We want a remote control toy robot for the autumn range: a humanoid for children from six up, to drive around indoors on smooth floors. It should look as if it strides, cross a metre in 8 s or less, and not fall over when it stops dead. Between drives they'll pose the head and arms, and a pose has to hold, even with a 20 g accessory in an outstretched hand. Eyes and chest should light up. It answers to the four-button 27.145 MHz remote we already sell (forward, back, left, right). It runs at 3.7 V like our other rechargeables, for 0.8 hours a charge, and takes our 5 V charging lead with its 2.5 x 0.7 mm barrel plug, 9 mm long. It mustn't drive while charging, a jammed wheel mustn't cook anything, and the cell has to sit behind screws.

It goes into our standard window box, 300 mm high, 180 wide and 100 deep inside, with the arms down. The remote has its own tray. Keep it under 500 g. For the toy safety tests, assume a 70 N push or pull on anything a child can grab, and a 0.45 N m twist.

We sell it under our own brand and have it made under contract, 100,000 a year. I need it at 8 dollars or less ex works, without remote and box. The factory is a normal toy maker: zinc casting, pad printing, moulding of plastics and rubber, sheet metal, blow moulding, turned parts, sewing, springs, ultrasonic welding and board assembly are all there or next door, and motors, cells and fasteners come from the usual catalogues.

---

**What the floor, the child and the box ask for**

The box sets the figure: 265 mm tall, 156 mm over the hands with the arms down, and 86 mm deep over the boots. I plan on 420 g, a weight of 4.1 N.

Three loads matter. Rolling takes little torque. An outstretched arm with 20 g at 90 mm from the shoulder, plus about 27 g of its own at 45 mm, asks 0.018 + 0.012 = 0.03 N m. The third is a child who holds the body in one hand and pulls a limb with 70 N.

**Two motors, and a pose set by hand**

Neck, shoulders (two axes each), elbows and wrists make nine posing joints. With a small servo at about a dollar in each, they alone would cost 9 dollars, over the whole target. So they are set by hand and held by friction.

Real walking would need more servos still. One motor with cranks would stride but not steer. Wheels hidden in the soles, with one motor in each boot, give all four commands and keep the weight low.

**Keeping the soles flat**

For the stride, each leg swings 12° either way at the hip. A stiff leg would tilt its boot by as much and lift one wheel of a 45 mm wheelbase by 45 x sin 12° = 9.4 mm. So each leg is a parallelogram: hip and knee 51.5 mm apart, and an acetal link 13 mm behind them. The boot stays upright and moves 51.5 x sin 12° = 10.7 mm each way. Shin and foot can then be one shell, and the ankle discs are decoration.

A rocker in the pelvis, worked by a fork on each thigh, sends one leg back as the other advances. Two light springs centre it. The ends of the forks' windows are the stops.

**One steel pin through both hips**

A sideways push of only 10 N at the sole is 1.40 N m at the hip, or 114 MPa in a 5 mm round section. A moulded ABS stub would break, at some 40 MPa; steel holds, to over 200. One 5 mm pin, 69.2 mm long, carries both thighs, with a washer and an M2.5 screw at each end. A small ABS keeper with four screws holds pin and rocker in the rear shell.

**The drive inside a boot**

A size 130 motor at 13,000 rpm needs a large reduction. Three stages of 34 to 10 teeth and a 20-tooth gear on each wheel give 3.4³ x 2 = 78.6. Allowing for losses that is about 150 rpm, and on 20 mm tyres 0.157 m/s.

With all 4.1 N on one boot and a friction of 1, the tyres slip at 0.041 N m. I estimate 0.03 N m rated and 0.1 N m stalled for each drive, so it stalls only when jammed. Then up to 20 N acts on a wheel's gear at its 5 mm pitch radius.

Compound gears and wheels are acetal; motor pinion and idlers are PA6. The two middle meshes run acetal on acetal and rely on grease. The idlers are moulded 0.13 mm small across, because nylon swells about 0.7% in room air. All but the motor pinion turn on 2 mm steel pins between an ABS case and its lid. The same drive fits both boots.

Stopped dead from 0.157 m/s, the toy has energy to lift its centre of mass by v²/2g = 1.3 mm. With that centre at an estimated 117 mm, tipping over the front wheels takes 1.9 mm, which is thin. Skids under toe and heel, 0.8 mm off the floor, raise that to about 6 mm.

**Joints that hold a pose**

Plastic clamped on plastic would lose its grip as it creeps, and a few hundredths of a millimetre would make it stiff or slack. Rubber rings squeezed by about a fifth forgive both. The shoulders use 14 x 2 mm rings, elbows and wrists 7 x 1.5, the neck 10 x 1.5.

I estimate 0.06 to 0.1 N m for shoulder swing and more for lift, against the 0.03 needed. The elbow needs about 0.016 N m and should hold 0.03. Shoulders and neck turn on hollow acetal pegs, trapped between the body's halves, with lugs that meet stops. The neck's bore carries the leads to the eyes.

**Shells in halves**

At 100,000 a year, moulds pay. Blow moulding would give hollow limbs, but without bosses, bearings and ribs inside. Injection-moulded ABS halves, 1.6 mm thick, carry all of these and mostly need only an open-and-shut mould. That asks for 0.7° of draft on bosses and ribs, and faces that lean in 4° from the seam. The torso's rear needs two slides for the pegs that carry the links' shaft.

Left and right limbs need their own cavities. Hand halves, links and wheels serve both sides. The visor is smoked PC, the tyres pressed rubber. The hip pin is cut from wire, drilled, tapped and zinc plated.

**Power, light and leads**

A 500 mAh pouch cell lies under the backpack. Two motors at 0.25 A and about 0.03 A for lights and electronics draw 0.53 A, so a full cell lasts 0.94 hours. The charging socket's break contact turns everything else off. Each motor has a resettable fuse that holds 0.35 A and trips by 0.7 A; a stall draws 0.95 A.

The eyes are two LEDs behind the visor. The chest's LEDs glow through a patch thinned to 1 mm. Motor leads run through pelvis, thigh and knee; the arms carry none.

**Building and opening it**

1. Load and close the gearcases.
2. Lay drive, outer thigh, link and leads into the outer shin; close thigh and shin, then fit the pad.
3. Build arms and head.
4. Put socket, switch, board, springs, hip pin, rocker, keeper and link shaft into the rear torso.
5. Slide the legs on and drive the hip screws through the holes in the pads.
6. Lay in arms and head, plug the leads, tune the receiver and close the chest.
7. Fit the cell and screw the backpack on.

Apart from the two hip screws, all 43 screws are one size, 2.3 x 8 mm. Two of them open the backpack for a new cell.

**Against the brief**

- Box: met, 265 x 156 x 86 mm with feet together, inside 300 x 180 x 100.
- Under 500 g: 420 g estimated, to be weighed.
- A metre in 8 s: 6.4 s calculated with both motors at full speed, to be tested. With the feet driven strictly in turn it would take 12.7 s, a miss. So the controller's program, which isn't in the model yet, is to slow each foot in turn to 70% and not stop it. It changes feet every 0.9 s, in which one gains 4 x 10.7 = 43 mm on the other at 0.3 x 0.157 = 0.047 m/s. The toy then does 0.157 x 0.85 = 0.133 m/s, or a metre in 7.5 s. That leaves only 6% for a slow motor or a low cell, so this gait has to be timed too, with the cell nearly empty. Below 3.7 x 7.5 / 8 = 3.5 V it would miss, so the program must then slow the feet less.
- Stride: 10.7 mm each way by geometry; the shuffle from slowing the feet in turn is to be tested.
- No fall at a dead stop: holds by calculation with the arms down; to be tested, above all with both arms held forward. There 20 g in each hand shifts the centre of mass by 13 mm and leaves about 1.9 mm against the 1.3.
- Pose with 20 g: holds by estimate; ring friction is to be tested.
- 0.8 hours at 3.7 V: 0.94 calculated with a new cell, to be tested.
- 27.145 MHz remote: receiver to be tested on the air. A turn scrubs the tyres and takes at most 4.1 x 22.5 / 62 x 0.01 = 0.015 N m a boot, half the rated torque.
- Charging lead, off while charging, cell behind screws: met by a socket 2.7 mm wide and 10 mm deep for the 2.5 mm plug, 9 mm long, by its break contact and by the backpack's two screws.
- Lit eyes and chest: LEDs in both; how brightly they show through visor and shell is to be tested.
- Jammed wheel: fuse trips below stall current; time and heat to be tested.
- 70 N: missed at the ends of the limbs. Fore or aft at the sole it puts 70 x 88.5 / (13 x cos 12°) = 487 N in the link, about 75 MPa in its bow, more than acetal's yield of some 65 MPa. Sideways at the sole, the hip pin alone would see about 800 MPa. Sideways at an outstretched hand, 7.2 N m reaches the shoulder, which isn't built for it. I chose slim limbs and cheap joints, but a limb that snaps can cut a child. Before release the legs, links and hip pin above all, must be made to bear 70 N, and the arms to bear it or come off whole, which adds cost and weight. Still to be worked out are a stronger hip pin with its seats in pelvis and thighs, knees that bear 70 x 0.0885 = 6.2 N m sideways, a stronger link with the shaft and ABS pegs that take the same 487 N, and a shoulder that either bears 7.2 N m, with elbow and wrist to match, or lets the arm go whole before anything breaks. The model has none of this yet. Head, visor, backpack, pads and small parts such as ears and thumbs are to be tested.
- 0.45 N m twist: about 12 MPa between a shoulder's acetal lug and its ABS stop, which holds, as ABS yields at some 40; the other joints are to be tested.
- 100,000 a year: moulded and catalogue parts suit it, but cavities and cycle times, above all for 600,000 compound gears, are still to be worked out.
- 8 dollars: not costed; parts, moulding and assembly must be priced before release. Two motors, hand-set joints, shared left and right pieces and one main screw size serve it.

design.py (build123d, millimetres) builds the pieces and their assembly, and ends with product, the parts list, where each made piece names the folder of its shop programs. Its other words: bodies: what moves as one, the first standing still; joins: how the copies of a body hold; joints: a tree, each at 0 in the pose drawn; holds_by: the pair that keeps a setting, or hand, or load; stops: copies that meet at the end of a range; rolls: how it runs on the floor; cables: drawn only; order: each copy with the way it comes from, and how far; show: about six seconds of the product at work; along: threaded on before the wire is fixed; yearly: how many are made in a year; spec: the ratings, loads, sizes and flows of such a product; turn: leaves its place by turning. Part 1 of 3:

FILE: design.py
"""A remote-controlled toy humanoid of moulded shells, which rolls and shuffles on a geared motor in each boot."""
import math
from collections import namedtuple
from functools import cache

from build123d import *


# Shells in general
X, Y, Z = Vector(1, 0, 0), Vector(0, 1, 0), Vector(0, 0, 1)  # the robot's left, its back, up
WALL = 1.6
RIB = 1.1  # at its free edge
DRAFT = math.tan(math.radians(0.7))  # bosses, ribs and holes
END_DRAFT = math.tan(math.radians(1))  # flat ends of a shell
CROWN = math.tan(math.radians(4))  # both halves of a shell lean in from their seam
PANEL = 0.8  # how far raised panels stand out
FAR = 36  # deeper than any shell
PLAY = 0.25  # moulded running fits, on the diameter
SLIP = 0.15  # locating pegs and pins, on the diameter

# Screwed joints: a pilot boss on one half, whose spigot enters the floor of a well in the other
SCREW_D, SCREW_HEAD, SCREW_HEAD_H = 2.3, 4.4, 1.9
SCREW_LONG = 8
PILOT_D, PILOT_DEEP, BOSS_D = 1.9, 18, 4.6  # a pilot hole at its mouth
SPIGOT_D, SPIGOT_H = 4, 1
WELL_D, WELL_BOSS_D, WELL_FLOOR, CLEAR_D = 4.9, 7.2, 2.4, 2.6
PEG_D, PEG_H, PEG_POST_D = 2.4, 3.5, 3.4  # locating pegs of trim and shells

# Skeleton, with the legs together; heights are from the floor
HIP_Z, KNEE_Z, THIGH_X, FOOT_X = 142, 90.5, 28, 31
SEAT_X, SEAT_Z, SEAT_TILT = 30, 203.5, 22  # the middle of a shoulder's slanted seat
LIFT_AT = (2, 15.3)  # the shoulder hinge: below the swing axis, out from the seat
UPPER_ARM, FOREARM = 35, 35
NECK_Z = 216.3
HIP_RANGE, NECK_RANGE, SWING_RANGE, LIFT_RANGE, ELBOW_RANGE, THUMB_RANGE = 12, 30, (-45, 150), (12, 120), (0, 90), (0, 40)

SIDES = (1, -1)
STRIDE = 10
SWING, LIFT, ELBOW, TWIST = {1: 0, -1: 14}, {1: 95, -1: 118}, {1: 87, -1: 86}, {1: 10, -1: -5}

# Swivel pegs of shoulders and neck: diameters, the lug's radius and the friction ring's cord; then places along the axis, from the seat
Swivel = namedtuple("Swivel", "d bore square head_d flange_d lug_r cord flange neck end")
SHOULDER = Swivel(14, 8, 11, 17, 19, 11.3, 2, (-5.6, -3.2), (0.3, 2.5), 4.4)
NECK = Swivel(10, 5, 7.4, 10, 15, 10, 1.5, (-5.1, -2.7), (0.3, 2.2), 3.9)
LUG_W, LUG_TURN = 6, 45  # in a shoulder the lug stands 45 degrees ahead of the lowered arm
SQUEEZE = 0.8  # every friction ring is squeezed by a fifth
RING_STRETCH, RING_ROOM, COLLAR = 0.3, 0.4, (1.3, 1.7)  # a swivel's ring lies between flange and collar (so much wider than the peg, so long), and a saddle in each torso half closes on it
SMALL_RING, CORD, THUMB_RING = 7, 1.5, (2, 1)  # bore and cord of the rings in elbows and wrists, and of a thumb's
SQUEEZED = SQUEEZE * CORD
ROOT_R, NECK_SLIT = 0.4, 1.2  # the roots of a shoulder peg's square; the slit through which the eye leads are laid into the neck peg
SLEEVE, SLEEVE_SLIT = (5.1, 2, 5), 0.2  # outside, bore and length of the slit sleeve that is wrapped round them and pushed into the peg, where it grips them

# Head: z, half width, front, rear
HEAD = [(NECK_Z + 0.4, 11, 20.5, 8), (218.7, 14, 23.8, 10.7), (223, 17.3, 25.2, 15), (230, 19.2, 25.8, 19.3), (238, 19.7, 26.2, 21.5), (246, 19.5, 25.7, 21.7), (253, 18, 23, 19.7), (259, 14.3, 17.7, 15.5), (262.7, 9.2, 11.2, 9.8), (264.2, 4.8, 5.7, 5.2)]
HEAD_CORNER = 0.62  # of the half width and the depth
VISOR = [(3.6, 243.1), (6.3, 246.4), (14.4, 246.4), (15.4, 245.1), (14.9, 236), (12.5, 232.4), (6, 227.9)]
VISOR_SUNK, VISOR_T, VISOR_RIM, VISOR_TAB_D = 0.3, 1.2, 10.5, 6
CHIN, CHIN_LINE = [(6.5, 226.5), (9, 223.5), (7, 219.6)], (6, 223.3)  # its groove: half length, z
BROW = [(7, 255), (5, 247.4), (2.8, 244)]
CRESTS, CREST_Z = [(11.5, 0.45), (5, 0.8)], 248.5  # half width and height of the two bands over the crown, and where they end
GRILLE = [(0, 245.5, 9.5), (0, 241, 7), (0, 236.3, 5), *((s * x, z, long) for s in SIDES for x, z, long in ((11, 242.3, 7.5), (10.3, 237.5, 8)))]  # x, z, length
GRILLE_W, VENT_Z, VENT_D = 1.3, 232, 2.4
EAR_Z, EAR_X, EAR_RING_D = 237.3, 20, 24
EAR_FACE = [(10.5, 0), (10.5, 0.9), (9, 1.9), (7.3, 2.1), (6.7, 1.5), (4.3, 1.7), (3.3, 2.5), (0, 2.7)]  # radius, height
EAR_STEM_D, EAR_FLANGE_D, EAR_GROOVE, EAR_BORE = 8, 10.5, 2.8, 5
HEAD_SCREW_Z, HEAD_PEG = 225, (8.5, 255)
EYE_SCREW, BROW_SCREW_Z, EYE_BOARD_T = (11.3, 227.8), 249.8, 1  # three screws hold the board, which backs the visor
EYE_BOARD = [(3.5, 253.8), (6, 246.6), (13.5, 246.6), (14.3, 245.6), (14.3, 226.2), (12.8, 224.7), (5, 224.7), (3.5, 229)]
EYE_PADS = (1.5, 233.5)  # where the two leads are soldered

# Torso: z, half width; then depth, corner width and corner height of the front, and the same of the rear
DECK_Y = 14.5  # the flat back under the backpack
CHEST = [(150.8, 27, 19, 16, 13, 16, 8, 10), (151.8, 28, 20, 16.5, 13.5, 17, 8.5, 10.5), (155.2, 28, 20, 16.5, 13.5, 17, 8.5, 10.5), (156.6, 26, 18.7, 15, 12.5, DECK_Y, 4.3, 9),
         (160.5, 26.3, 19.5, 14.5, 13, DECK_Y, 4.3, 9), (167, 30.3, 22, 17.5, 15, DECK_Y, 7, 10), (176, 34.5, 24.5, 21, 16.5, DECK_Y, 9.5, 10), (186.5, 36.8, 26.8, 23, 17, DECK_Y, 8.5, 9),
         (195, 33.4, 27, 20, 14.5, DECK_Y, 5, 6), (SEAT_Z, SEAT_X, 25, 16.5, 12.5, DECK_Y, 4, 4.5), (210, 27.4, 21, 14, 10.5, DECK_Y, 4, 4.5), (214, 25.7, 17, 12, 8.5, DECK_Y, 4.5, 4.5), (NECK_Z, 21.5, 13, 9.5, 7, 13, 4.5, 4.5)]
CHEST_CREASES = [CHEST[k][0] for k in (1, 2, 3, 4, 7, 11)]
PELVIS_X = 18.6
PELVIS = [(124, 10.5, 4.5, 5), (126, 15, 8.3, 9), (130.5, 17.8, 12.5, 14.5), (137, 18.5, 16, 18.5), (147, PELVIS_X, 18.8, 20), (156.3, PELVIS_X, 21.4, 20)]  # z, half width, front, rear
BUCKLE = (160, 15, 20.8, 0)
BREAST = [(12, 213), (20.5, 209.5), (26, 197), (26.5, 189), (22, 182), (16, 178), (11, 176.5)]
STERNUM = [(10.5, 211.5), (7.5, 200), (14.5, 180.5), (10, 177.7)]
GLOW, GLOW_WALL = [(7, 196), (10, 183)], 1  # here the wall is thinned, and the beams of the chest's two LEDs glow through
BELLY = [[(9.5, 175.3), (12, 171.5), (11.7, 170.3)], [(11.5, 169.2), (10.5, 165), (7.5, 162)]]
CODPIECE = [(12.3, 154.3), (13.3, 146), (12.8, 138), (8.5, 132.5)]
TAIL_PLATE, TAIL_LINE_Z = [(15.5, 155.5), (15, 150.3), (11, 143.5)], 127.5  # a groove runs down from it to this height
FLANK_LINES = [(23.3, 29, 167.5), (23.3, 33, 176.5)]  # two grooves on each flank: from x, to x, z
BADGE = [(3, 150.8), (4.5, 152.8), (8.8, 152.8), (11.3, 148.3), (8.3, 138.7), (4.3, 138.7), (3.3, 143)]
BADGE_T, BADGE_PEG = 1.2, (6.5, 147)
TORSO_SCREWS = [(0, 151.5), *((s * x, z) for s in SIDES for x, z in ((15.5, 164.8), (13.8, 203.2)))]  # the upper four lie under the backpack
RIB_PAST = 2  # the ribs that hold a swivel peg run this far past its flange

# Backpack: z, half width, depth from the deck
PACK = [(156.8, 21.8, 8.3), (158, 22.5, 9.4), (180, 22.5, 9.6), (204, 22.5, 9.6), (210, 22.3, 8.8), (214.5, 20.8, 6.5), (217.2, 16, 3.5)]
POD_X, POD_Z, POD_Y = (17, 30), (184.5, 204.5), 9.3  # the blocks that cover socket (left) and switch (right)
GUSSET, GUSSET_Y = [(18, 189), (28.2, 189), (28.2, 184.9), (18, 166)], 5.2  # under each block
STRAP, STRAP_Y = [(19, 203.5), (24.6, 203.5), (23.6, 210.5), (19, 212.5)], 6  # and above it
PORT_X, PORT_Z = 24.3, 194.5
PACK_SCREW = (16.3, 210.8)
TONGUE_X, TONGUE_Z, TONGUE_T, PACK_SWING = (5.5, 12.5), 154.6, 1.5, 6.5  # two tongues hook into the belt, and the pack swings shut on them
PACK_Y = DECK_Y + 0.05
PLUG_HOLE = (-6, 6, 199, 208)  # through the deck, to reach the cell's plug
HOLDER_T, HOLDER_Y, PORT_WINDOW = 1, 20, (13.3, 19.6, 190.3, 198.7)  # socket and switch are pressed into holders on the deck, and their plugs dropped through a window beside each
HOLDER_GRIP, HOLDER_GAPS = 0.04, (4.4, 6.8)  # how much tighter a holder is; the gap for the leads in the socket's and in the switch's
CELL, CELL_BOARD, CELL_Z, TAPE_T = (25, 37, 6), 4, 161.5, 0.8  # pouch cell 602535 on foam tape
SWITCH, LEVER, SWITCH_TRAVEL, TAG = (4.6, 10.6, 4.8), (3.4, 5.5, 2.2), 2.5, (0.4, 1, 2.3)  # width, length, height
JACK, JACK_NOSE_D, JACK_BORE, JACK_PIN = (5.4, 6.4, 9), 4.8, 2.7, 0.7  # takes a 2.5 x 0.7 barrel plug, 9 long
JACK_TAG, JACK_TAG_PITCH = 5.8, 1.6  # its three tags (break contact, sleeve, pin) stand on its side, this far behind its face

# Main board, with its parts toward the chest
BOARD, BOARD_T, BOARD_Y, BOARD_Z, BOARD_SCREW_X = (52, 30), 1.2, 5.5, 184, 16.8
BOARD_CORNER = (6, 15)  # its upper corners are cut back, to clear the shoulder pegs
BOARD_TAB = (11, 8)  # on its upper edge, with the cell's header on its back
SERIES = {"ZH": (1.5, (3, 3.5, 4.5), 5.6, 1), "PH": (2, (3.9, 4.5, 6), 8, 2)}  # JST plugs: pitch; the header's length past its outer pins, width and height; mated height; amperes
PLUG_KINDS = {"Lead": ("PH", 2), "Eye": ("ZH", 2), "Charge": ("ZH", 3), "Cell": ("PH", 3)}  # series and ways: the plugs of eyes, charging socket and cell each fit one header only
PLUGS = {"switch": (-9.5, 11.5, 0, "Lead"), "left motor": (13.5, -11.5, 180, "Lead"), "right motor": (-13.5, -11.5, 180, "Lead"),
         "eyes": (16.9, 10.6, 90, "Eye"), "charge": (9.9, 11, 0, "Charge"), "cell": (0, 19.5, 0, "Cell")}  # x, y and turn on the board, kind

# Hips and the rocker between them
HIP_PIN_D, HIP_PIN_X, HIP_PIN_EDGE, HIP_KEY_D = 5, 34.6, 0.4, 2.6  # one steel pin runs through both hips, this far to each side; the keeper's peg holds it by a cross hole
HIP_SCREW, HIP_TAP, HIP_WASHER = (2.5, 6, 5, 2.1), (2.05, 8, 6.5), (2.7, 8, 0.8)  # at each end: thread, length, head and its height; tap drill, its depth, the thread's; bore, outside, thickness
HIP_RIB_X, HIP_RIB_H, HIP_FLOAT = 12.6, 4.1, 0.15  # the pelvis's inner bearings; a thigh's play to each side
FORK_ARM, FORK_T, FORK_R = 11.5, 3.2, 1.25  # the fork lies this far under the hip, and the rocker's arm is as long; its thickness and edge radius
PRONG_Y, PRONG_X = (2.65, 7), (10.2, 14.4)  # each prong's inner and outer edge; its tip and root
ROCKER_Z, ROCKER_BAR, ROCKER_PIN_D, AXLE_D, ROCKER_CORE_D = 135.3, (7, 4), 4.9, 5, 1.9
JOURNALS = ((130.8, 133.05), (137.55, 139.1))  # the heights of the rocker's two bearings
KEEPER_SCREWS = [(s * x, z) for s in SIDES for x, z in ((5.6, 130.3), (6.8, 147.8))]
KEEPER = [[(8.2, JOURNALS[0][1]), (8.2, 127.7)], [(2.5, 148.3), (4.5, 150.4), (9.4, 150.4), (9.4, 138.6), (4.6, 138.6), (4.6, JOURNALS[1][0])]]  # its caps over the lower bearing, and over the upper one and the hip pin
KEEPER_SPINE = (2.6, 7)  # width and height of the bridge between them
SPRING_X, SPRING_SEAT_Y, SPRING_D, SPRING_WIRE, SPRING_COILS, SPRING_FREE, SPRING_SPIGOT = 7.5, 13.2, 4.5, 0.5, 6, 13, (3, 2)
HIP_LEAD = (3, 146.5, 2.6)  # the leads' notch into the thigh, which is open to the link's window: y, z, width
LINK_Y, LINK_X, LINK_T = 13, 25.1, 5  # the link hangs this far behind the thigh's axes
LINK_SHAFT, LINK_PIN, LINK_PIN_X, LINK_PEG_D = (3, 55), (3, 14), 4, 6  # steel dowels in its upper and its lower eye; the lower goes this far into the outer shin

# Shoulder cap, along its axis: distance from the seat, top, bottom, half depth, then the top and bottom corners' width and height
CAP = [(0.4, -18.8, 16.7, 16, 13.5, 9.5, 7, 6.5), (8, -18.8, 15.7, 16.3, 13.5, 9.5, 6.5, 6.5), (16, -17.2, 13.7, 15.8, 12, 8.7, 6, 6), (22, -14.5, 11.2, 14.5, 10, 7.5, 5.5, 5.5), (27, -11, 7.7, 12.5, 7, 5.7, 4.5, 4.3), (30.3, -7.3, 4, 9.7, 4, 4, 3.3, 3.3)]
CAP_CREST = [(-19.5, 0.7), (-20.5, 12.5), (-15.5, 19.5), (-9, 19.5), (-9, 0.7)]
CAP_PANELS = [[(-6.5, 1.3), (-5.5, 19.5), (-1, 24), (7.5, 19), (12.5, 1.3)], [(-12.5, 1.3), (-10.5, 19), (-7.5, 22.5), (-7, 20), (-8.2, 1.3)]]
DISC_D, DISC_T, STEM_W = 21, 10.6, 12  # the upper arm's head, which turns in the cap
DISC_PEG_Z = 6.7  # a peg in it clocks the arm's halves
CAP_RIB, LIFT_SEAT_D = (9.2, 6.5, 9), (13.6, 17.4)  # a rib on each side of the peg's head: from the axis, the lower's and the upper's height; the round ribs that squeeze ring and disc

# Arm links, hanging from their upper hinge: z, front, rear, half width, front corner, rear corner
BICEPS = [(-41, -10.6, 10.6, 11.6, 3.5, 3.5), (-26, -11, 11, 12, 3.5, 3.5), (-21.3, -11, 11, 11.8, 3.5, 3.5), (-19.5, -9.8, 9.8, 10.3, 3.3, 3.3), (-17.3, -6.8, 6.8, 6.8, 2.5, 2.5)]
FOREARM_ROWS = [(0.3 - FOREARM, -8.7, 8.7, 9.3, 3.5, 3.5), (-27, -9.8, 10, 10.8, 4, 4.3), (-17, -10.6, 11.8, 12.6, 4.3, 5), (-9, -10.6, 11.8, 13.1, 4, 4.5), (-5, -10.4, 11, 13, 3.3, 3.3)]
BARREL_D, BARREL_X, ELBOW_EAR_D, ELBOW_EAR_X = 19, 9.7, 14, (10.85, 14)
BICEPS_SCREW_Z, FOREARM_SCREW_Z = -22.3, -24
WRIST_BORE, WRIST_FLANGE_D, WRIST_FLANGE, WRIST_END = 4.4, 11.5, (2, 3.4), 6.3  # the hand's stub, from the wrist

# Hand, seen from the front: outward, z
HAND = [(-9, -0.1), (8.5, -0.1), (12.5, -6), (12.5, -19), (9.5, -26.5), (2.5, -32.3), (-9.5, -32.8), (-10.3, -29.3), (-0.8, -27.2), (4, -21.5), (4, -16), (0.5, -12.8), (-6, -12.3), (-13.5, -11.3), (-14.5, -6)]
HAND_ROOM = [(-4.3, -1.7), (7.6, -1.7), (10.9, -6.5), (10.9, -18.7), (8.2, -25.5), (1.9, -30.7), (-0.9, -30.8), (-0.9, -28.9), (0.2, -28.5), (5.6, -22), (5.6, -15.3), (1.2, -11.2), (-4.3, -10.8)]
HAND_Y, HAND_PEGS = 10.3, [(5.2, -6.5), (-4.5, -30.3)]
THUMB_AT, THUMB_Y, THUMB_HUB_D, THUMB_SEAT = (-9.5, -8), 6, 6.4, 0.62
THUMB = [(-3.2, 0.4), (-5.3, -6), (-3.8, -11.5), (1.3, -13.8), (2.8, -11), (-0.5, -9), (-1.2, -6), (2.5, -2), (0, 1.5)]  # from its axis
HAND_PLATE = [(9.2, -0.9), (11.5, -0.2), (15.2, -5.5), (15.2, -17.5), (13.2, -23.8), (11, -23), (12.6, -19), (12.6, -5.9)]
PLATE_Y, PLATE_KEY_Z, PLATE_KEY_Y = 7.5, -12.5, 4

# Thigh: z, front, rear, outer x (None on the flat under the pad), inner x, front corner (width, height), rear corner (width, height)
PAD_SLOPE, PAD_X = 0.16, 36.7  # that flat leans outward from this x at the hip
THIGH = [(KNEE_Z, -17.5, 4.5, 43.2, 12.9, 4, 5, 2.5, 2.5), (92, -19.3, 5.3, 44.2, 12, 4.5, 5.5, 2.5, 2.5), (100, -21, 8.5, None, 11.5, 5.5, 6, 2.5, 3), (110, -21.3, 12, None, 11.3, 5.5, 6, 2.8, 3.5), (122, -20, 14.3, None, 12.7, 5.3, 5.5, 3.2, 3.5),
         (134, -17.5, 16, None, 15.3, 4.5, 4.5, 3.5, 3.5), (143, -14, 15.8, None, 17.3, 3.3, 3.5, 3.5, 3.5), (147.3, -9.7, 11.5, 35.5, 18, 3, 3, 3, 3), (149.6, -5, 5, 33, 18.5, 2.5, 2.5, 2.5, 2.5)]
THIGH_CREASES = [THIGH[k][0] for k in (1, 2, 6)]
HIP_POCKET, HIP_POCKET_X = [(-27, 120.6), (7, 121.6), (17.5, 129), (23, 142), (23, 155), (-27, 155)], 19.2  # the thigh is hollowed round the pelvis
HIP_WINDOW, KNEE_SLOT_Z = (8.2, 134.8), 109  # where the link shows behind
LINK_RELIEF = (10.1, 112)  # over that slot the wall is relieved from inside, to this y and z, and clears the link's bow
THIGH_SCREW, PAD_PEGS = (-7, 109.5), [(3, 133), (1, 112)]  # under the pad
PAD_SCREW, PAD_STEM_D = (-3.1, 125), 5.5  # from behind the pelvis, through both halves into the pad
PAD = [(-4, 148.7), (5, 148.7), (10.8, 144.3), (7.3, 108), (1.3, 102), (-9, 102), (-14.7, 108.5), (-14.3, 111.8), (-13.2, 114), (-12.5, 119.3), (-12.9, 121.8), (-9.8, 144.3)]
PAD_T, PAD_HOLE_D, PAD_GILLS = 4.2, 5.3, (131, 126.5, 122, 117.5, 113)  # the hip's screw is driven through that hole
KNEE_PLATE = [(-16, 94), (-17, 109), (7.5, 111), (4.5, 101), (1, 94)]  # raised, on the thigh's inner side
KNEE_HUB_D, KNEE_EAR_D, KNEE_X, KNEE_EAR_T = 17.4, 18.6, (13.9, 42.3), 3.8
LINK_EDGES = [(9, 142.5), (3.6, 127), (0.7, 112), (0.7, 105), (9.8, 88.3), (16, 92.8), (9.6, 106.5), (9.6, 112), (12.8, 131), (13.5, 140)]  # the link is bowed to stay inside the thigh, and deepest in its bow
LINK_EYE_D, LINK_WEB, LINK_POCKET = 8.2, 2.4, [(6.2, 127), (3.1, 111.8), (3.1, 105.6), (7.6, 97.2), (9.6, 100.7), (7.2, 106), (7.2, 112.2), (9.7, 127)]  # cored from both sides

# Shin and foot are one shell: z, front, rear, outer x, inner x, front corner (width, height), rear corner (width, height), bulge
SOLE_Z = 2
BOOT = [(SOLE_Z, -40, 38.7, 57.3, 8.2, 14, 16, 11, 12, 0.3), (4.4, -42.6, 41.2, 59.7, 6.1, 15, 17, 12.5, 13.5, 0.3), (10, -43.6, 41.8, 60.3, 5.8, 15, 17, 12.5, 13.5, 0.3), (17, -43.5, 40.5, 59.5, 6.3, 15, 16.5, 12, 13, 0.3), (24.5, -42.2, 37.2, 57.8, 7.4, 14.5, 15.5, 11.5, 12, 0.27),
        (31, -33.5, 33.3, 55.8, 8.3, 12.5, 13, 10.5, 11, 0.22), (34.6, -21.5, 31, 54.8, 8.7, 10.5, 10.5, 10, 10.3, 0.18), (36, -15.8, 30.3, 54.5, 8.9, 8.5, 9.5, 9.3, 10, 0.15), (37.2, -15.3, 32, 54.3, 9, 8.3, 9.3, 10.3, 9.7, 0.12),
        (46, -14.8, 31.8, 52.8, 9.2, 8, 9, 9.5, 8.7, 0.1), (58, -15.3, 29.5, 50.5, 9.9, 8, 8.5, 8.7, 7.8, 0.08), (70, -17, 23.8, 47.8, 11.1, 8, 8, 7.8, 7, 0.05), (79, -18.7, 16.5, 46.1, 12, 7.5, 7.5, 7, 6.5, 0.05),
        (84.5, -19.8, 11, 45.4, 12.3, 7, 7, 5, 5, 0.05), (86.8, -18.3, 9, 44.4, 13.3, 6.5, 6.5, 4.5, 4.5, 0.05)]  # the rear leg's thigh lands on this rim at the end of the stride
BOOT_CREASES = [BOOT[k][0] for k in (1, 4, 7, 8, 13)]
SEAM_LEAN = 0.05  # the legs stand a little splayed
INSTEP = [(29, -29, -7, 45, 18, 2.5, 2.5, 2.5, 2.5, 0), (38, -24.5, -7, 44.3, 18.3, 2.5, 2.5, 2.5, 2.5, 0), (44.5, -17, -7, 42.5, 19, 2.5, 2.5, 2.5, 2.5, 0)]
TOE_STEP = [(27, -33, -12, 45.8, 17.6, 2.5, 2.5, 2.5, 2.5, 0), (32.9, -31.3, -12, 45.4, 17.9, 2.5, 2.5, 2.5, 2.5, 0), (35.2, -25, -12, 45, 18.1, 2.5, 2.5, 2.5, 2.5, 0)]
HUMP = [(76, 0, 16.5, 43.5, 13.4, 2.5, 2.5, 9, 6, 0), (85, 0, 19.8, 43.9, 12.9, 2.5, 2.5, 12, 6, 0), (92, 3, 20.5, 43.9, 12.9, 3, 3, 11, 6, 0), (96.3, 9.9, 20, 41.3, 15, 3, 3, 5.5, 4, 0), (98.6, 13, 19, 38.8, 17.3, 1.7, 1.7, 2.5, 2.5, 0)]
ANKLE_AT, ANKLE_X, ANKLE_FACE_D = (10.5, 34), (5.5, 57), (23.5, 23.5)  # the inner and the outer disc
WELT = [(-24, 5), (-24, 15), (-17, 15), (-11, 10), (19, 10), (25, 15), (48, 15), (48, 5)]  # the band round the heel
CALF = [(7, 79.8), (14, 68), (14, 48), (22, 38), (38, 38), (38, 74.5), (12, 74.5)]  # the armour on the calf
CALF_GILLS, FOOT_SLOT, ANKLE_LINE_D = (52.5, 57, 61.5, 66), (-8, 8, 12, 16), 29.6  # sunk into the outer side; the groove round each ankle disc
SKID_X, SKID_Z, SKID_LONG = 4, 0.8, 3.5
BOOT_SCREWS = [(0, KNEE_Z), (-8.5, 53.5), (-33, 25.3), (27, 36.8)]

# Foot drive: one gearcase serves both feet; y is from the middle between the wheels, x from their plane
CASE_Y, WHEELBASE, ENDS = 1.3, 45, ("front", "rear")
TYRE_D, TYRE_W, RIM_D, TYRE_STRETCH, WHEEL_WINDOW = 20, 8, 15, 0.6, 8.6
WHEEL_Y = [CASE_Y + s * WHEELBASE / 2 for s in (-1, 1)]
MODULE, PRESSURE, SHIFT, BACKLASH = 0.5, 20, 0.35, 0.12  # small gears are shifted out and large ones in
CLOSER = 0.08  # the pins stand this much closer, since the play in the bores lets loaded gears part
PINION_TEETH, GEAR_TEETH, IDLER_TEETH, WHEEL_TEETH = 10, 34, 36, 20
SWELL = 0.007  # nylon grows so much in room air; the idlers are moulded smaller by it
RATIO = (GEAR_TEETH / PINION_TEETH) ** 3 * WHEEL_TEETH / PINION_TEETH  # 78.6: about 150 rpm and 0.16 m/s, after the drop in cell and bridge
GEAR_W, PINION_W, GEAR_STEP, IDLER_W, MOTOR_PINION_W = 2, 4.2, 2.5, 3.5, 3.6
GEAR_X, IDLER_X, WHEEL_END, END_PLAY = 9, 4.6, 8.5, 0.15  # the last gear's inner face; the others step outward
IDLER_Y, GEAR_LEANS = 10.2, (103, 11, 90)  # the directions from the last gear to the second, to the first, to the motor
PIN_D, GEAR_PIN, AXLE_PIN, PIN_HOLE, GEAR_BORE, PIN_BOSS_D = 2, 12, 18, 2.04, 2.15, 3.9
CASE_WALL, CASE_X = 1.2, (-5.7, 10.5, 17.5)  # the case's back, the seam (where the motor's face lies) and the lid's top
LID_STEP, LID_STEP_X = [(-20, 30.5), (-7, 30.5), (-7, 50), (-20, 50)], 15  # this corner of the lid is lowered, to clear the shin
CASE = [(-34.7, 6.5), (-33.6, 4), (33.6, 4), (34.7, 6.5), (34.7, 15.3), (28.3, 22.2), (19.4, 25.5), (19.4, 37.5), (16, 44), (-1, 46), (-4.5, 43.5), (-9, 41.7), (-13.2, 36), (-13.2, 28.3), (-17, 26), (-28.3, 22.2), (-34.7, 15.3)]
CASE_SCREWS, CASE_PEGS, CASE_PEG_D, CASE_REACH = [(-16, 28.6), (25.3, 25.2), (8.3, 56.7)], [(-14, 8.5), (14, 8.5)], 3, 18
MOTOR_D, MOTOR_FLATS, MOTOR_LONG, MOTOR_CAP, MOTOR_TABS, MOTOR_SHAFT, MOTOR_BOSS = 20.1, 15.1, 25, 5, 3, 9, (6.1, 1.6)  # size 130
MOTOR_TAB_Y, MOTOR_PINION_X, PINION_GRIP = 6.6, 12.4, 0.05
CRADLE, MOTOR_FIT, CRADLE_RIB = 0.42, 0.02, (0.3, 42)  # the cup's room round the can; that of its four ribs, which centre the motor; their width at the mouth, and their angle from the level
CAPACITOR = (4, 1.3, 0.4)  # across the motor's tabs: diameter, thickness, legs

# Leads: points along their ways on the left side
LEAD_D, CELL_LEAD_D = 0.9, 1.1  # 28 AWG, and 24 AWG from the cell
HIP_RUN = [(12.5, -9, 167.5), (9.5, -5, 159), (10.3, 2, 150.5), (14.3, 3, 147.2), (17.3, 3, 146.9)]
THIGH_RUN = [(-7.8, 3, 146.5), (-5.5, 3, 146.3), (-1.2, 4.5, 142), (0.6, 4.3, 137), (1.3, 1.8, 122), (1, -0.8, 111), (-2, -2, 100), (-2, -5.3, 91.5), (-2, -3.6, 86.6), (-2, -0.8, 83)]
SHIN_RUN = [(-4.5, 0.5, 76)]
TAB_RUN = [(8, 0, 20), (2.6, 0, 13.3), (0.6, 0, 9), (0, 0, 3)]  # from the motor's tab
NECK_RUN = [(13.5, -13, 191.5), (4, -11.5, 198), (0, -1.5, 204.5), (0, 0, 208.5)]
HEAD_RUN = [(0.55, 0, 217), (0.7, 0, 220.1), (3.3, -0.6, 223), (4.4, -1.2, 227), (3.3, -2.5, 231.5)]
PORT_RUN = [(9, -10, 200), (7.8, -3.5, 204.3), (7.6, 3.5, 203), (8.3, 8.3, 199.3), (12, 10.6, 195.5), (15.8, 13, 194.5), (18.3, 15.8, 194.5)]
AERIAL_PADS = [(-21.8, 4), (17.8, -6.5)]  # its feed, and the dead pad that holds its far end
AERIAL_RUN = [(-23, -5, 187), (-24, -11, 182), (-15, -15, 172), (0, -16.5, 171), (8, -19, 180), (-5, -20, 187), (-5, -20, 195), (10, -19, 196), (22, -13, 190), (21, -9, 180), (18, -3, 177.5)]


def spot(way, u, z, h=0):
    """The point u along a seam, z up and h off the seam, for the half that lies toward way (X, Y or their opposites)."""
    return (Vector(0, u, z) if way.X else Vector(u, 0, z)) + way * h


def curve(points, edge=0):
    """A curve that rounds the corners of a polygon: fully, or within about edge of each corner on the longer sides."""
    poles = [points[0]]
    for a, b, tight in zip(points, points[1:], edge if isinstance(edge, list) else [edge] * len(points)):
        step = (b - a).normalized() * min(2 * tight, (b - a).length / 3)
        poles += [a + step, b - step, b] if tight else [b]
    spans = len(poles) - 2
    return Edge.make_bspline(poles, [0, 0, *range(spans + 1), spans, spans], 2)


def rounded(ring, edge):
    """A closed polygon whose corners are arcs that begin edge from each corner."""
    cuts = []
    for before, at, after in zip(ring[-1:] + ring, ring, ring[1:] + ring[:1]):
        back = min(edge, 0.4 * (before - at).length, 0.4 * (after - at).length)
        cuts.append((at + (before - at).normalized() * back, at - before, at + (after - at).normalized() * back))
    return Wire([e for (a, way, b), (c, _, _) in zip(cuts, cuts[1:] + cuts[:1]) for e in (Edge.make_tangent_arc(a, way, b), Edge.make_line(b, c))])


def moved_in(points, gaps, closed=True):
    """An anticlockwise polygon with each side moved inward by its gap."""
    points = [Vector(p) for p in points]
    sides = [(b - a).normalized() for a, b in zip(points, points[1:] + points[:1] * closed)]
    out = []
    for k, point in enumerate(points):
        i, j = (k - 1, k) if closed else (max(k - 1, 0), min(k, len(sides) - 1))
        m, n = Z.cross(sides[i]), Z.cross(sides[j])
        if abs(m.cross(n).Z) < 0.3:
            out.append(point + (m + n) * ((gaps[i] + gaps[j]) / 2 / (1 + m.dot(n))))
        else:
            out.append(point + (m * (gaps[i] - m.dot(n) * gaps[j]) + n * (gaps[j] - m.dot(n) * gaps[i])) / (1 - m.dot(n) ** 2))
    return out


def arch(low, top, high, low_u, low_h, top_u, top_h, bulge):
    """Half a section, from top to low along the seam and high above it. Each corner is cut u wide and h high; bulge 0 leaves the cut flat, 0.3 rounds it."""
    corners = []
    for end, u, h, inward in ((top, top_u, top_h, -1), (low, low_u, low_h, 1)):
        h = min(h, 0.8 * high)
        side, face = Vector(end + inward * CROWN * (high - h), high - h), Vector(end + inward * (CROWN * (high - h) + u), high)
        middle = (side + face) / 2
        corners.append([Vector(end, 0), side, middle + (Vector(side.X, high) - middle) * bulge, face])
    return corners[0] + corners[1][::-1]


def inside(sections, wall):
    """The sections of the room that leaves an even wall within the given ones."""
    def at(z):
        (z0, lower), (z1, upper) = next((pair for pair in zip(sections, sections[1:]) if z <= pair[1][0]), sections[-2:])
        return [a + (b - a) * ((z - z0) / (z1 - z0)) for a, b in zip(lower, upper)]

    def stands_out(z, other):
        here, there = at(z), at(other)
        return [(c + d - a - b).dot((b - a).normalized().cross(Z)) / 2 for a, b, c, d in zip(here, here[1:], there, there[1:])]

    levels = [sections[0][0] + wall]
    for z, _ in sections[1:-1]:
        slopes = [(math.atan(-below / 0.1), math.atan(above / 0.1)) for below, above in zip(stands_out(z, z - 0.1), stands_out(z, z + 0.1))]
        z += max((wall * math.sin((a + b) / 2) / math.cos((a - b) / 2) for a, b in slopes), key=abs)
        if levels[-1] + 0.9 < z < sections[-1][0] - wall - 0.9:
            levels.append(z)
    out = []
    for z in [*levels, sections[-1][0] - wall]:
        around = [[wall * math.cos(turn) - d for d in stands_out(z, z + wall * math.sin(turn))] for turn in map(math.radians, range(-75, 76, 15))]
        out.append((z, moved_in(at(z), [max(gaps) for gaps in zip(*around)], closed=False)))
    return out


def hull(sections, way, creases=(), wall=0, edge=2, seam=lambda z: 0):
    """Half a body, lofted upward through (z, arch) sections, with a crease at the listed heights; with wall, the room in it. It runs a little past its seam."""
    sections = inside(sections, wall) if wall else sections
    past, wires = 2 if wall else 1, []
    for k, (z, points) in enumerate(sections):
        first, last = (a + (a - b) * ((a.Y + past) / (b.Y - a.Y)) for a, b in (points[:2], points[:-3:-1]))
        lean = END_DRAFT * ((k == 0) - (k == len(sections) - 1))
        poles = [spot(way, p.X, z + lean * p.Y, p.Y) + X * seam(z) for p in (first, *points[1:-1], last)]
        wires.append(Wire([curve(poles, [edge, 0, 0, edge, 0, 0, edge]), Edge.make_line(poles[-1], poles[0])]))
    cuts = [0, *(k for k, (z, _) in enumerate(sections[:-1]) if k and (wall or z in creases)), len(wires) - 1]
    faces = [Face(wires[0]), Face(wires[-1])]
    for a, b in zip(cuts, cuts[1:]):
        faces += Solid.make_loft(wires[a:b + 1], ruled=b == a + 1).faces()[:-2]
    return Solid(Shell(faces)).fix()


def slab(points, way, levels, edge=0, base=lambda u, z: 0):
    """An outline of (u, z) points lofted toward way through levels of (h, inset), counted from the height base; edge rounds its corners."""
    if sum(a[0] * b[1] - a[1] * b[0] for a, b in zip(points, [*points[1:], points[0]])) < 0:
        points = points[::-1]
    wires = []
    for h, inset in levels:
        ring = [spot(way, p.X, p.Y, h + base(p.X, p.Y)) for p in moved_in(points, [inset] * len(points))]
        wires.append(rounded(ring, edge) if edge else Wire.make_polygon(ring))
    return Solid.make_loft(wires, ruled=True)


def wall_of(points, way, start=-3, end=FAR, edge=0):
    """A rib or pocket with this outline at the seam, which widens by its draft away from the seam."""
    return slab(points, way, [(start, -DRAFT * start), (end, -DRAFT * end)], edge)


def tower(points, way, start=-3, end=FAR, edge=0):
    """A notch or block with this outline at the seam, which narrows by its draft away from the seam."""
    return slab(points, way, [(start, DRAFT * start), (end, DRAFT * end)], edge)


def oblong(u0, u1, z0, z1):
    return [(u0, z0), (u1, z0), (u1, z1), (u0, z1)]


def both_sides(points):
    """The outline of which points are the right half, from top to bottom."""
    return [*points, *((-u, z) for u, z in points[::-1])]


def stripe(a, b, wide):
    a, b = Vector(a), Vector(b)
    side = Z.cross((b - a).normalized()) * (wide / 2)
    return [(p.X, p.Y) for p in (a - side, b - side, b + side, a + side)]


def rod(at, way, start, end, d, d_end=None):
    """A cylinder or cone on the line from at toward way."""
    plane = Plane(Vector(at) + way * start, z_dir=way * math.copysign(1, end - start))
    return Solid.make_cone(d / 2, d_end / 2, abs(end - start), plane) if d_end else Solid.make_cylinder(d / 2, abs(end - start), plane)


def post(at, way, d, start=-3, end=FAR):
    """A boss of diameter d at its point at, which widens by its draft toward way."""
    return rod(at, way, start, end, d + 2 * DRAFT * start, d + 2 * DRAFT * end)


def raised(body, way, high, *outlines):
    """Panels that stand high above the body's face and follow it."""
    return [body.moved(Location(way * high)) & slab(points, way, [(0.5, 0), (FAR, 0.5)]) for points in outlines]


def sunk(body, way, deep, *outlines):
    """Cutters for grooves that follow the body's face."""
    return [slab(points, way, [(2, 0.2), (FAR, -0.25)]) - body.moved(Location(way * -deep)) for points in outlines]


def pin_hole(at, way, d, straight=0, deep=PILOT_DEEP):
    """The hole that a core pin leaves: d across at its mouth and as far as straight, and tapered from there."""
    return rod(at, way, -4, straight, d) + rod(at, way, straight, deep, d, d - 1.6 * DRAFT * (deep - straight))


def pilot_boss(at, way, start=-3):
    """The boss that a screw bites into, in the half toward way."""
    return post(at, way, BOSS_D, start) - pin_hole(at, way, PILOT_D)


def spigot(at, way, root=0):
    """The end of a pilot boss, which stands past the seam and locates the other half."""
    return rod(at, way, root, -SPIGOT_H, SPIGOT_D, SPIGOT_D - 0.4) - rod(at, way, -2, 1, PILOT_D)


def well(at, way):
    return post(at + way * WELL_FLOOR, way, WELL_D, 0)


def well_boss(at, way):
    """The boss round a screw's well, with a seat for the spigot and the hole through its floor."""
    return post(at, way, WELL_BOSS_D) - [rod(at, way, -4, SPIGOT_H, SPIGOT_D + 0.15), rod(at, way, 0, WELL_FLOOR + 1, CLEAR_D)]


def peg(at, way, long=PEG_H, root=0.5):
    """A peg that slips toward way into a hole of PEG_D, with a lead-in. It only locates."""
    return rod(at, way, -root, long - 0.4, PEG_D - SLIP) + rod(at, way, long - 0.4, long, PEG_D - SLIP, PEG_D - 0.7)


def peg_hole(at, way, deep=PILOT_DEEP):
    return pin_hole(at, way, PEG_D, PEG_H - 0.5, deep) + rod(at, way, -0.2, 0.3, PEG_D + 0.7, PEG_D - 0.1)


def socket(at, way):
    """The boss that takes a peg."""
    return post(at, way, BOSS_D) - peg_hole(at, way)


def shell(skin, hollow, seam, *pegs):
    """A half shell: its skin less its hollow, cut at the seam, with the pegs and spigots that stand past the seam."""
    with BuildPart() as half:
        add(skin)
        add(hollow, mode=Mode.SUBTRACT)
        split(bisect_by=seam, keep=Keep.TOP)
        if pegs:
            add(pegs)
    return half.part


def seam_of(way):
    return Plane((0, 0, 0), z_dir=way)


def other_side(piece):
    return mirror(piece, Plane.YZ)


# ---------------------------------------------------------------- swivel pegs

def ring_at(p):
    """Where the friction ring lies along the peg p."""
    return p.flange[0] - (p.cord + RING_ROOM) / 2


def stub_of(p):
    """The peg's inner end."""
    return p.flange[0] - p.cord - RING_ROOM - COLLAR[1]


def swivel_bore(p, past=1):
    return post((0, 0, 0), -Z, p.bore, -p.end - 1, past - stub_of(p))


def swivel(p):
    stub, seat_d, collar_d = stub_of(p), p.d + RING_STRETCH, p.d + COLLAR[0]
    with BuildPart() as piece:
        with BuildSketch(Plane.XZ):
            steps = [(collar_d, stub), (collar_d, stub + COLLAR[1]), (seat_d, stub + COLLAR[1]), (seat_d, p.flange[0]), (p.flange_d, p.flange[0]), (p.flange_d, p.flange[1]), (p.d, p.flange[1]),
                     *([(p.d, p.neck[1]), (p.head_d, p.neck[1])] if p.head_d > p.d else []), (p.head_d, p.end)]
            Polygon((0, stub), *((d / 2, z) for d, z in steps), (0, p.end), align=None)
        revolve(axis=Axis.Z)
        chamfer(piece.edges().group_by(Axis.Z)[0] + piece.edges().group_by(Axis.Z)[-1], 0.4)
        with BuildSketch(Plane.XY.offset(p.flange[0])):
            Circle(p.lug_r)
            Rectangle(p.lug_r + 1, LUG_W, align=(Align.MIN, Align.CENTER), mode=Mode.INTERSECT)
        extrude(amount=p.flange[1] - p.flange[0])
        for turn in range(45, 360, 90):  # the square neck, which cap or head closes on
            with BuildSketch(Plane.XZ.rotated((0, 0, turn))), Locations((p.square, sum(p.neck) / 2)):
                if p is SHOULDER:
                    RectangleRounded(p.square, p.neck[1] - p.neck[0], ROOT_R)
                else:
                    Rectangle(p.square, p.neck[1] - p.neck[0])
            extrude(amount=p.d, both=True, mode=Mode.SUBTRACT)
        add(swivel_bore(p), mode=Mode.SUBTRACT)
    return piece.part


def make_swivel_peg():
    return swivel(SHOULDER)


def make_neck_peg():
    with BuildPart() as neck:
        add(swivel(NECK))
        add(wall_of(oblong(-NECK_SLIT / 2, NECK_SLIT / 2, stub_of(NECK) - 1, NECK.end + 1), -Y, 0, NECK.flange_d), mode=Mode.SUBTRACT)
    return neck.part


def lug_edge(angle, side, r):
    """The point at radius r on the lug's edge that leads when it turns toward side, with the lug at that angle."""
    return Vector(math.sqrt(r * r - LUG_W**2 / 4), side * LUG_W / 2).rotate(Axis.Z, angle)


# ---------------------------------------------------------------- head

@cache
def head_hull(y, wall=0):
    sections = []
    for z, half, front, rear in HEAD:
        deep = rear if y > 0 else front
        corner = (HEAD_CORNER * half, HEAD_CORNER * deep)
        sections.append((z, arch(-half, half, deep, *corner, *corner, 0.3)))
    return hull(sections, Y * y, wall=wall, edge=0)


def head_skin(y):
    way, helmet = Y * y, head_hull(y)
    with BuildPart() as skin:
        add(helmet)
        for half, high in CRESTS:
            add(helmet.moved(Location(Z * high + way * (0.6 * high))) & tower(oblong(-half, half, CREST_Z + high, HEAD[-1][0] + 5), way, -high / 2))
        add([rod((s * EAR_X, 0, EAR_Z), X * s + way * END_DRAFT, 0, -4, EAR_RING_D, EAR_RING_D + 4) for s in SIDES])
        if y < 0:
            add(raised(helmet, way, PANEL, both_sides(CHIN)) + raised(helmet, way, 1.5 * PANEL, both_sides(BROW)))
            add(sunk(helmet, way, -PANEL / 2, oblong(-CHIN_LINE[0], CHIN_LINE[0], CHIN_LINE[1] - 0.4, CHIN_LINE[1] + 0.4)), mode=Mode.SUBTRACT)
        else:
            add(well(Z * HEAD_SCREW_Z, way), mode=Mode.SUBTRACT)
    return skin.part


def head_half(y):
    way, screw = Y * y, Z * HEAD_SCREW_Z
    pegs = [Vector(s * HEAD_PEG[0], 0, HEAD_PEG[1]) for s in SIDES]
    with BuildPart() as hollow:
        add(head_hull(y, WALL))
        if y < 0:
            eye_bosses = [pilot_boss(spot(way, s * EYE_SCREW[0], EYE_SCREW[1], VISOR_RIM + VISOR_T), way, 0) for s in SIDES]
            add([pilot_boss(screw, way), pilot_boss(spot(way, 0, BROW_SCREW_Z, VISOR_RIM), way, 0), *eye_bosses, *(socket(at, way) for at in pegs)], mode=Mode.SUBTRACT)
            add(slab(both_sides(VISOR), way, [(VISOR_RIM + 2, -0.3), (FAR, -0.05)]))
        else:
            add([well_boss(screw, way), *(post(at, way, PEG_POST_D) for at in pegs)], mode=Mode.SUBTRACT)
            add([slab(oblong(x - long / 2, x + long / 2, z - GRILLE_W / 2, z + GRILLE_W / 2), way, [(11, -0.1), (25, 0.08)]) for x, z, long in GRILLE])
            add(rod(Z * VENT_Z, way, 12, 25, VENT_D + 0.2, VENT_D - 0.1))
        add(wall_of(oblong(-WALL / 2, WALL / 2, NECK_Z, HEAD_SCREW_Z - 2), way, NECK.d / 2 + 0.3), mode=Mode.SUBTRACT)  # a web ties the floor to the screw's boss
        add([rod((s * EAR_X, 0, EAR_Z), X * s, -4, 1, EAR_STEM_D + PLAY) for s in SIDES])
        with BuildSketch(Plane.XY.offset(NECK_Z - 1)):
            Rectangle(NECK.square + 0.1, NECK.square + 0.1, rotation=45)
        extrude(amount=WALL + 2.5)
    return head_skin(y), hollow.part, seam_of(way), *([spigot(screw, way)] if y < 0 else [peg(at, -way) for at in pegs])


def make_head_front():
    return shell(*head_half(-1))


def make_head_rear():
    return shell(*head_half(1))


def visor_parts():
    """A tub that follows the face, put in from inside; the eye board's screws clamp its two tabs."""
    way, outline = -Y, both_sides(VISOR)
    tabs = [spot(way, s * EYE_SCREW[0], EYE_SCREW[1], VISOR_RIM) for s in SIDES]
    with BuildPart() as skin:
        add(slab(outline, way, [(VISOR_RIM - 1, -0.2), (FAR, 0.15)]))
        add(head_hull(-1).moved(Location(Y * VISOR_SUNK)), mode=Mode.INTERSECT)
        for s, at in zip(SIDES, tabs):
            add([rod(at, way, -1, VISOR_T, VISOR_TAB_D), slab(stripe((at.X, at.Z), (at.X - 2.2 * s, at.Z + 3.2), VISOR_TAB_D - 1), way, [(VISOR_RIM - 1, 0), (VISOR_RIM + VISOR_T, 0)])])
    with BuildPart() as hollow:
        add(slab(both_sides([*VISOR[:2], (VISOR[3][0], VISOR[2][1]), *VISOR[4:]]), way, [(VISOR_RIM - 2, VISOR_T - 0.1), (FAR, VISOR_T + 0.25)]))
        add(head_hull(-1).moved(Location(Y * (VISOR_SUNK + 1.5 * VISOR_T))), mode=Mode.INTERSECT)
        add([rod(at, way, -2, VISOR_T + 1, CLEAR_D) for at in tabs])
    return skin.part, hollow.part, Plane(way * VISOR_RIM, z_dir=way)


def make_visor():
    return shell(*visor_parts())


def make_ear():
    with BuildPart() as ear:
        with BuildSketch(Plane.XZ):
            end = -EAR_GROOVE - RIB
            Polygon((0, 0.4), (EAR_BORE / 2 - 0.1, 0.4), (EAR_BORE / 2, end), (EAR_FLANGE_D / 2, end), (EAR_FLANGE_D / 2, -EAR_GROOVE), (EAR_STEM_D / 2, -EAR_GROOVE), (EAR_STEM_D / 2, 0), *EAR_FACE, align=None)
        revolve(axis=Axis.Z)
    return ear.part


def make_eye_board():
    """Two blue LEDs behind the visor. Its origin lies at the height of its lower screws."""
    with BuildPart() as board:
        with BuildSketch():
            Polygon(*((x, z - EYE_SCREW[1]) for x, z in both_sides(EYE_BOARD)[::-1]), align=None)
            with Locations((0, BROW_SCREW_Z - EYE_SCREW[1]), *((s * EYE_SCREW[0], 0) for s in SIDES)):
                Circle(CLEAR_D / 2, mode=Mode.SUBTRACT)
        extrude(amount=EYE_BOARD_T)
    return board.part


# ---------------------------------------------------------------- torso

def chest_hull(y, wall=0):
    sections = []
    for z, half, *rest in CHEST:
        deep, *corner = rest[3:] if y > 0 else rest[:3]
        sections.append((z, arch(-half, half, deep, *corner, *corner, 0.25)))
    return hull(sections, Y * y, CHEST_CREASES, wall, edge=3)


def pelvis_hull(y, wall=0):
    sections = [(z, arch(-half, half, rear if y > 0 else front, 3.5, 3.5, 3.5, 3.5, 0.15)) for z, half, front, rear in (PELVIS if y > 0 else [*PELVIS, BUCKLE])]
    return hull(sections, Y * y, (PELVIS[3][0], PELVIS[-1][0]), wall)


def codpiece_face(x, z):
    """How far the flat under the badge lies ahead of the seam."""
    (z0, _, y0, _), (z1, _, y1, _) = PELVIS[3], PELVIS[-1]
    return PANEL + y0 + (y1 - y0) * (z - z0) / (z1 - z0)


def seat_at(side):
    """A shoulder's seat: z runs out along the swing axis. With side 0, the neck's."""
    return Pos(side * SEAT_X, 0, SEAT_Z) * Rot(0, side * (90 - SEAT_TILT), 0) if side else Pos(0, 0, NECK_Z)


def link_shaft_bore(side):
    return rod((0, LINK_Y, HIP_Z), X * side, HIP_RIB_X - 1, LINK_X, LINK_SHAFT[0] + SLIP)


def port_outline(side, grow):
    """The outline of the socket (side 1) or the switch on the deck, grown all round."""
    wide, long = (v / 2 + grow for v in (JACK if side > 0 else SWITCH)[:2])
    return oblong(side * PORT_X - wide, side * PORT_X + wide, PORT_Z - long, PORT_Z + long)


def port_floor(side):
    return PACK_Y + POD_Y - WALL - (JACK if side > 0 else SWITCH)[2]


def holder_room(side):
    """The straight seat that grips socket or switch, with its lead-in, and the gap for its tags and leads."""
    gap = HOLDER_GAPS[side < 0] / 2
    seat = slab(port_outline(side, -HOLDER_GRIP / 2), Y, [(port_floor(side), 0), (HOLDER_Y - 0.5, 0), (HOLDER_Y + 0.1, -0.35)])
    return [seat, wall_of(oblong(side * (PORT_WINDOW[1] + 0.3), side * (PORT_X + 1.5), PORT_Z - gap, PORT_Z + gap), Y, DECK_Y + 0.3)]

def torso_skin(y):
    way, chest, pelvis = Y * y, chest_hull(y), pelvis_hull(y)
    with BuildPart() as skin:
        add([chest, pelvis])
        if y < 0:
            add(raised(chest, way, PANEL, *map(both_sides, (BREAST, *BELLY))))
            add(raised(chest, way, 2 * PANEL, both_sides(STERNUM)) + raised(pelvis, way, PANEL, both_sides(CODPIECE)))
        else:
            add(sunk(pelvis, way, 0.4, oblong(-0.4, 0.4, TAIL_LINE_Z, TAIL_PLATE[-1][1] + 1)), mode=Mode.SUBTRACT)
            add(raised(pelvis, way, PANEL, both_sides(TAIL_PLATE)))
            add(sunk(chest, way, 0.6, *(oblong(s * x0, s * x1, z - 0.5, z + 0.5) for s in SIDES for x0, x1, z in FLANK_LINES)), mode=Mode.SUBTRACT)
            for s in SIDES:
                screw = spot(way, s * PACK_SCREW[0], PACK_SCREW[1], DECK_Y)
                add(rod((0, LINK_Y, HIP_Z), X * s, PELVIS_X - 2.5, LINK_X - LINK_T / 2 - 0.15, LINK_PEG_D + 0.2, LINK_PEG_D))
                add(rod(screw, way, -0.5, SPIGOT_H + 0.05, SPIGOT_D + 0.1, SPIGOT_D - 0.4))
                add(pin_hole(screw, -way, PILOT_D, deep=SCREW_LONG - 1.5), mode=Mode.SUBTRACT)
                add(slab(port_outline(s, HOLDER_T), way, [(DECK_Y - 1, -0.08), (HOLDER_Y, 0)]))
                add(holder_room(s), mode=Mode.SUBTRACT)
            add([well(spot(way, *at), way) for at in TORSO_SCREWS], mode=Mode.SUBTRACT)
    return skin.part


def swivel_seat(side, way):
    """The two ribs that a swivel peg's flange lies between, of which the inner is the friction ring's saddle, and in the rear half the stops of its lug."""
    p = SHOULDER if side else NECK
    ring, long = p.flange[0] - PLAY, p.flange_d / 2 + RIB_PAST
    ribs = [wall_of(oblong(-long, long, *span), way) for span in ((p.flange[1] + DRAFT * p.lug_r, -1.2), (ring - p.cord, ring))]
    if way.Y > 0 and side:
        for swing, turn in zip(SWING_RANGE, (1, -1)):
            a, b = (lug_edge(-swing - LUG_TURN, turn, r) for r in (p.flange_d / 2 + 0.3, p.lug_r + 0.3))
            top = lambda u, z: a.Y + (b.Y - a.Y) * (side * u - a.X) / (b.X - a.X)
            ribs.append(slab(oblong(side * a.X, side * b.X, ring - 0.5, p.flange[1] + 0.5), way, [(0, 0), (FAR / 2, -DRAFT * FAR / 2)], base=top))
    elif way.Y > 0:
        corner = lug_edge(90 - NECK_RANGE, -1, p.lug_r)
        ribs += [wall_of(oblong(s * (corner.X + DRAFT * corner.Y), s * (corner.X + 1.5), ring - 0.5, p.flange[1] + 0.5), way, corner.Y - 2) for s in SIDES]
    elif not side:  # two webs hang the neck's saddle from the rib above it
        ribs += [wall_of(oblong(s * (long - RIB), s * (long - 0.1), ring - 0.5, p.flange[1] + 0.5), way) for s in SIDES]
    return [seat_at(side) * rib for rib in ribs]


def swivel_bores(side):
    p = SHOULDER if side else NECK
    return seat_at(side) * (rod((0, 0, 0), Z, p.flange[0], 1, p.d + PLAY) + rod((0, 0, 0), Z, stub_of(p), p.flange[0] + 0.5, p.d + RING_STRETCH + 2 * SQUEEZE * p.cord))


def rocker_bore():
    return rod((0, 0, 0), Z, JOURNALS[0][0] - 0.6, JOURNALS[1][1] + 0.9, AXLE_D + PLAY - 0.1)


def fork_window(side, way):
    """Where a thigh's fork swings in the pelvis's side. Its end is the hip's stop."""
    fork = Vector(0, PRONG_Y[1] - FORK_R, FORK_R - FORK_T / 2 - FORK_ARM)  # the centre of the fork's lower outer edge
    low, high = fork.rotate(Axis.X, -HIP_RANGE), fork.rotate(Axis.X, HIP_RANGE)
    window = tower(oblong(side * (FORK_ARM + 1), side * (PELVIS_X + 1), HIP_Z + low.Z - FORK_R - 0.4, HIP_Z + high.Z + FORK_T - FORK_R + 0.5), way, end=high.Y + FORK_R + 0.12)
    return window & rod(Z * HIP_Z, X * side, 0, FAR, 2 * (fork.length + FORK_R + 0.5))


def torso_half(y):
    way, hip = Y * y, Z * HIP_Z
    screws, keeper = ([spot(way, *at) for at in places] for places in (TORSO_SCREWS, KEEPER_SCREWS))
    with BuildPart() as hollow:
        add([chest_hull(y, WALL), pelvis_hull(y, WALL)])
        ribs = [rib for side in (*SIDES, 0) for rib in swivel_seat(side, way)]
        ribs += [(well_boss if y > 0 else pilot_boss)(at, way) for at in screws]
        for s in SIDES:
            box = wall_of(oblong(s * HIP_RIB_X, s * PELVIS_X, HIP_Z - HIP_RIB_H, HIP_Z + HIP_RIB_H), way)  # the hip pin's inner bearing, and two webs that tie it to the side wall
            ribs.append(box - tower(oblong(s * (HIP_RIB_X + WALL), s * (PELVIS_X + 2), HIP_Z - HIP_RIB_H + RIB, HIP_Z + HIP_RIB_H - RIB), way, -4))
            if y > 0:
                spring = spot(way, s * SPRING_X, ROCKER_Z, SPRING_SEAT_Y)
                ribs += [post(spring, way, SPRING_D + 0.2, 0), rod(spring, way, 0.5, -SPRING_SPIGOT[1], SPRING_SPIGOT[0] + 0.3, SPRING_SPIGOT[0] - 0.6)]
                ribs.append(pilot_boss(spot(way, s * BOARD_SCREW_X, BOARD_Z, BOARD_Y), way, 0))
                boss = spot(way, s * PACK_SCREW[0], PACK_SCREW[1], DECK_Y - SCREW_LONG + 0.3)  # a web ties it to the shoulder's saddle
                ribs += [post(boss, way, BOSS_D, 0), wall_of(oblong(boss.X, boss.X + s * 3.5, boss.Z - 1.6, boss.Z + 1.6), way, boss.Y)]
            else:
                ribs.append(post(spot(way, s * BADGE_PEG[0], BADGE_PEG[1], codpiece_face(*BADGE_PEG) - PEG_H), way, BOSS_D, 0))
        if y > 0:
            ribs += [wall_of(oblong(-half, half, *span), way) for half, span in zip((KEEPER_SCREWS[0][0] - 1.4, AXLE_D - 0.5), JOURNALS)]
            ribs += [*(pilot_boss(at, way) for at in keeper), slab(port_outline(1, RIB), way, [(port_floor(1) - RIB, 0), (DECK_Y + 1, -0.05)])]  # the socket stands in a recess
        add(ribs, mode=Mode.SUBTRACT)
        notches = [*(swivel_bores(side) for side in (*SIDES, 0)), *(fork_window(s, way) for s in SIDES), rod(hip, X, -PELVIS_X - 1, PELVIS_X + 1, HIP_PIN_D + 0.1)]
        for s in SIDES:
            if y > 0:
                notches.append(tower(oblong(s * (PELVIS_X - 3.5), s * (PELVIS_X + 1), HIP_LEAD[1] - 1, HIP_LEAD[1] + 1.8), way, end=HIP_LEAD[0] + 3))
                notches += [link_shaft_bore(s), tower(oblong(s * (TONGUE_X[0] - 0.5), s * (TONGUE_X[1] + 0.5), TONGUE_Z - 1, PACK[0][0] + 0.6), way, DECK_Y - 4, PACK_Y + TONGUE_T + SLIP)]
                notches.append(tower(oblong(s * PORT_WINDOW[0], s * PORT_WINDOW[1], *PORT_WINDOW[2:]), way, DECK_Y - 3, DECK_Y + 1))
            else:
                notches.append(rod(spot(way, s * BADGE_PEG[0], BADGE_PEG[1], codpiece_face(*BADGE_PEG)), way, -PEG_H - 1, 2, PEG_D))
        if y > 0:
            notches += [tower(oblong(*PLUG_HOLE), way, DECK_Y - 3, DECK_Y + 1), rocker_bore()]
        else:
            notches += raised(chest_hull(y), way, 2 * PANEL - GLOW_WALL, both_sides(GLOW))
        add(notches)
    return torso_skin(y), hollow.part, seam_of(way), *(spigot(at, way) for at in (keeper if y > 0 else screws))


def make_torso_front():
    return shell(*torso_half(-1))


def make_torso_rear():
    return shell(*torso_half(1))


def make_badge():
    with BuildPart() as badge:
        add(slab(both_sides(BADGE), -Y, [(0.03, 0), (BADGE_T - 0.4, 0.05), (BADGE_T, 0.4)], base=codpiece_face))
        add([peg(spot(-Y, s * BADGE_PEG[0], BADGE_PEG[1], codpiece_face(*BADGE_PEG)), Y, root=0.6) for s in SIDES])
    return badge.part


def pack_hull(wall=0):
    return hull([(z, arch(-half, half, deep, 2.5, 2.5, 2.5, 2.5, 0.3)) for z, half, deep in PACK], Y, (PACK[1][0], PACK[3][0]), wall)


def pod(side, wall=0):
    top = POD_Y - wall
    return slab(oblong(side * (POD_X[0] - wall), side * POD_X[1], *POD_Z), Y, [(-1 - wall, wall), (top - 0.7, wall + 0.25), (top, wall + 0.7 * (not wall) + 0.27)], edge=0.6)
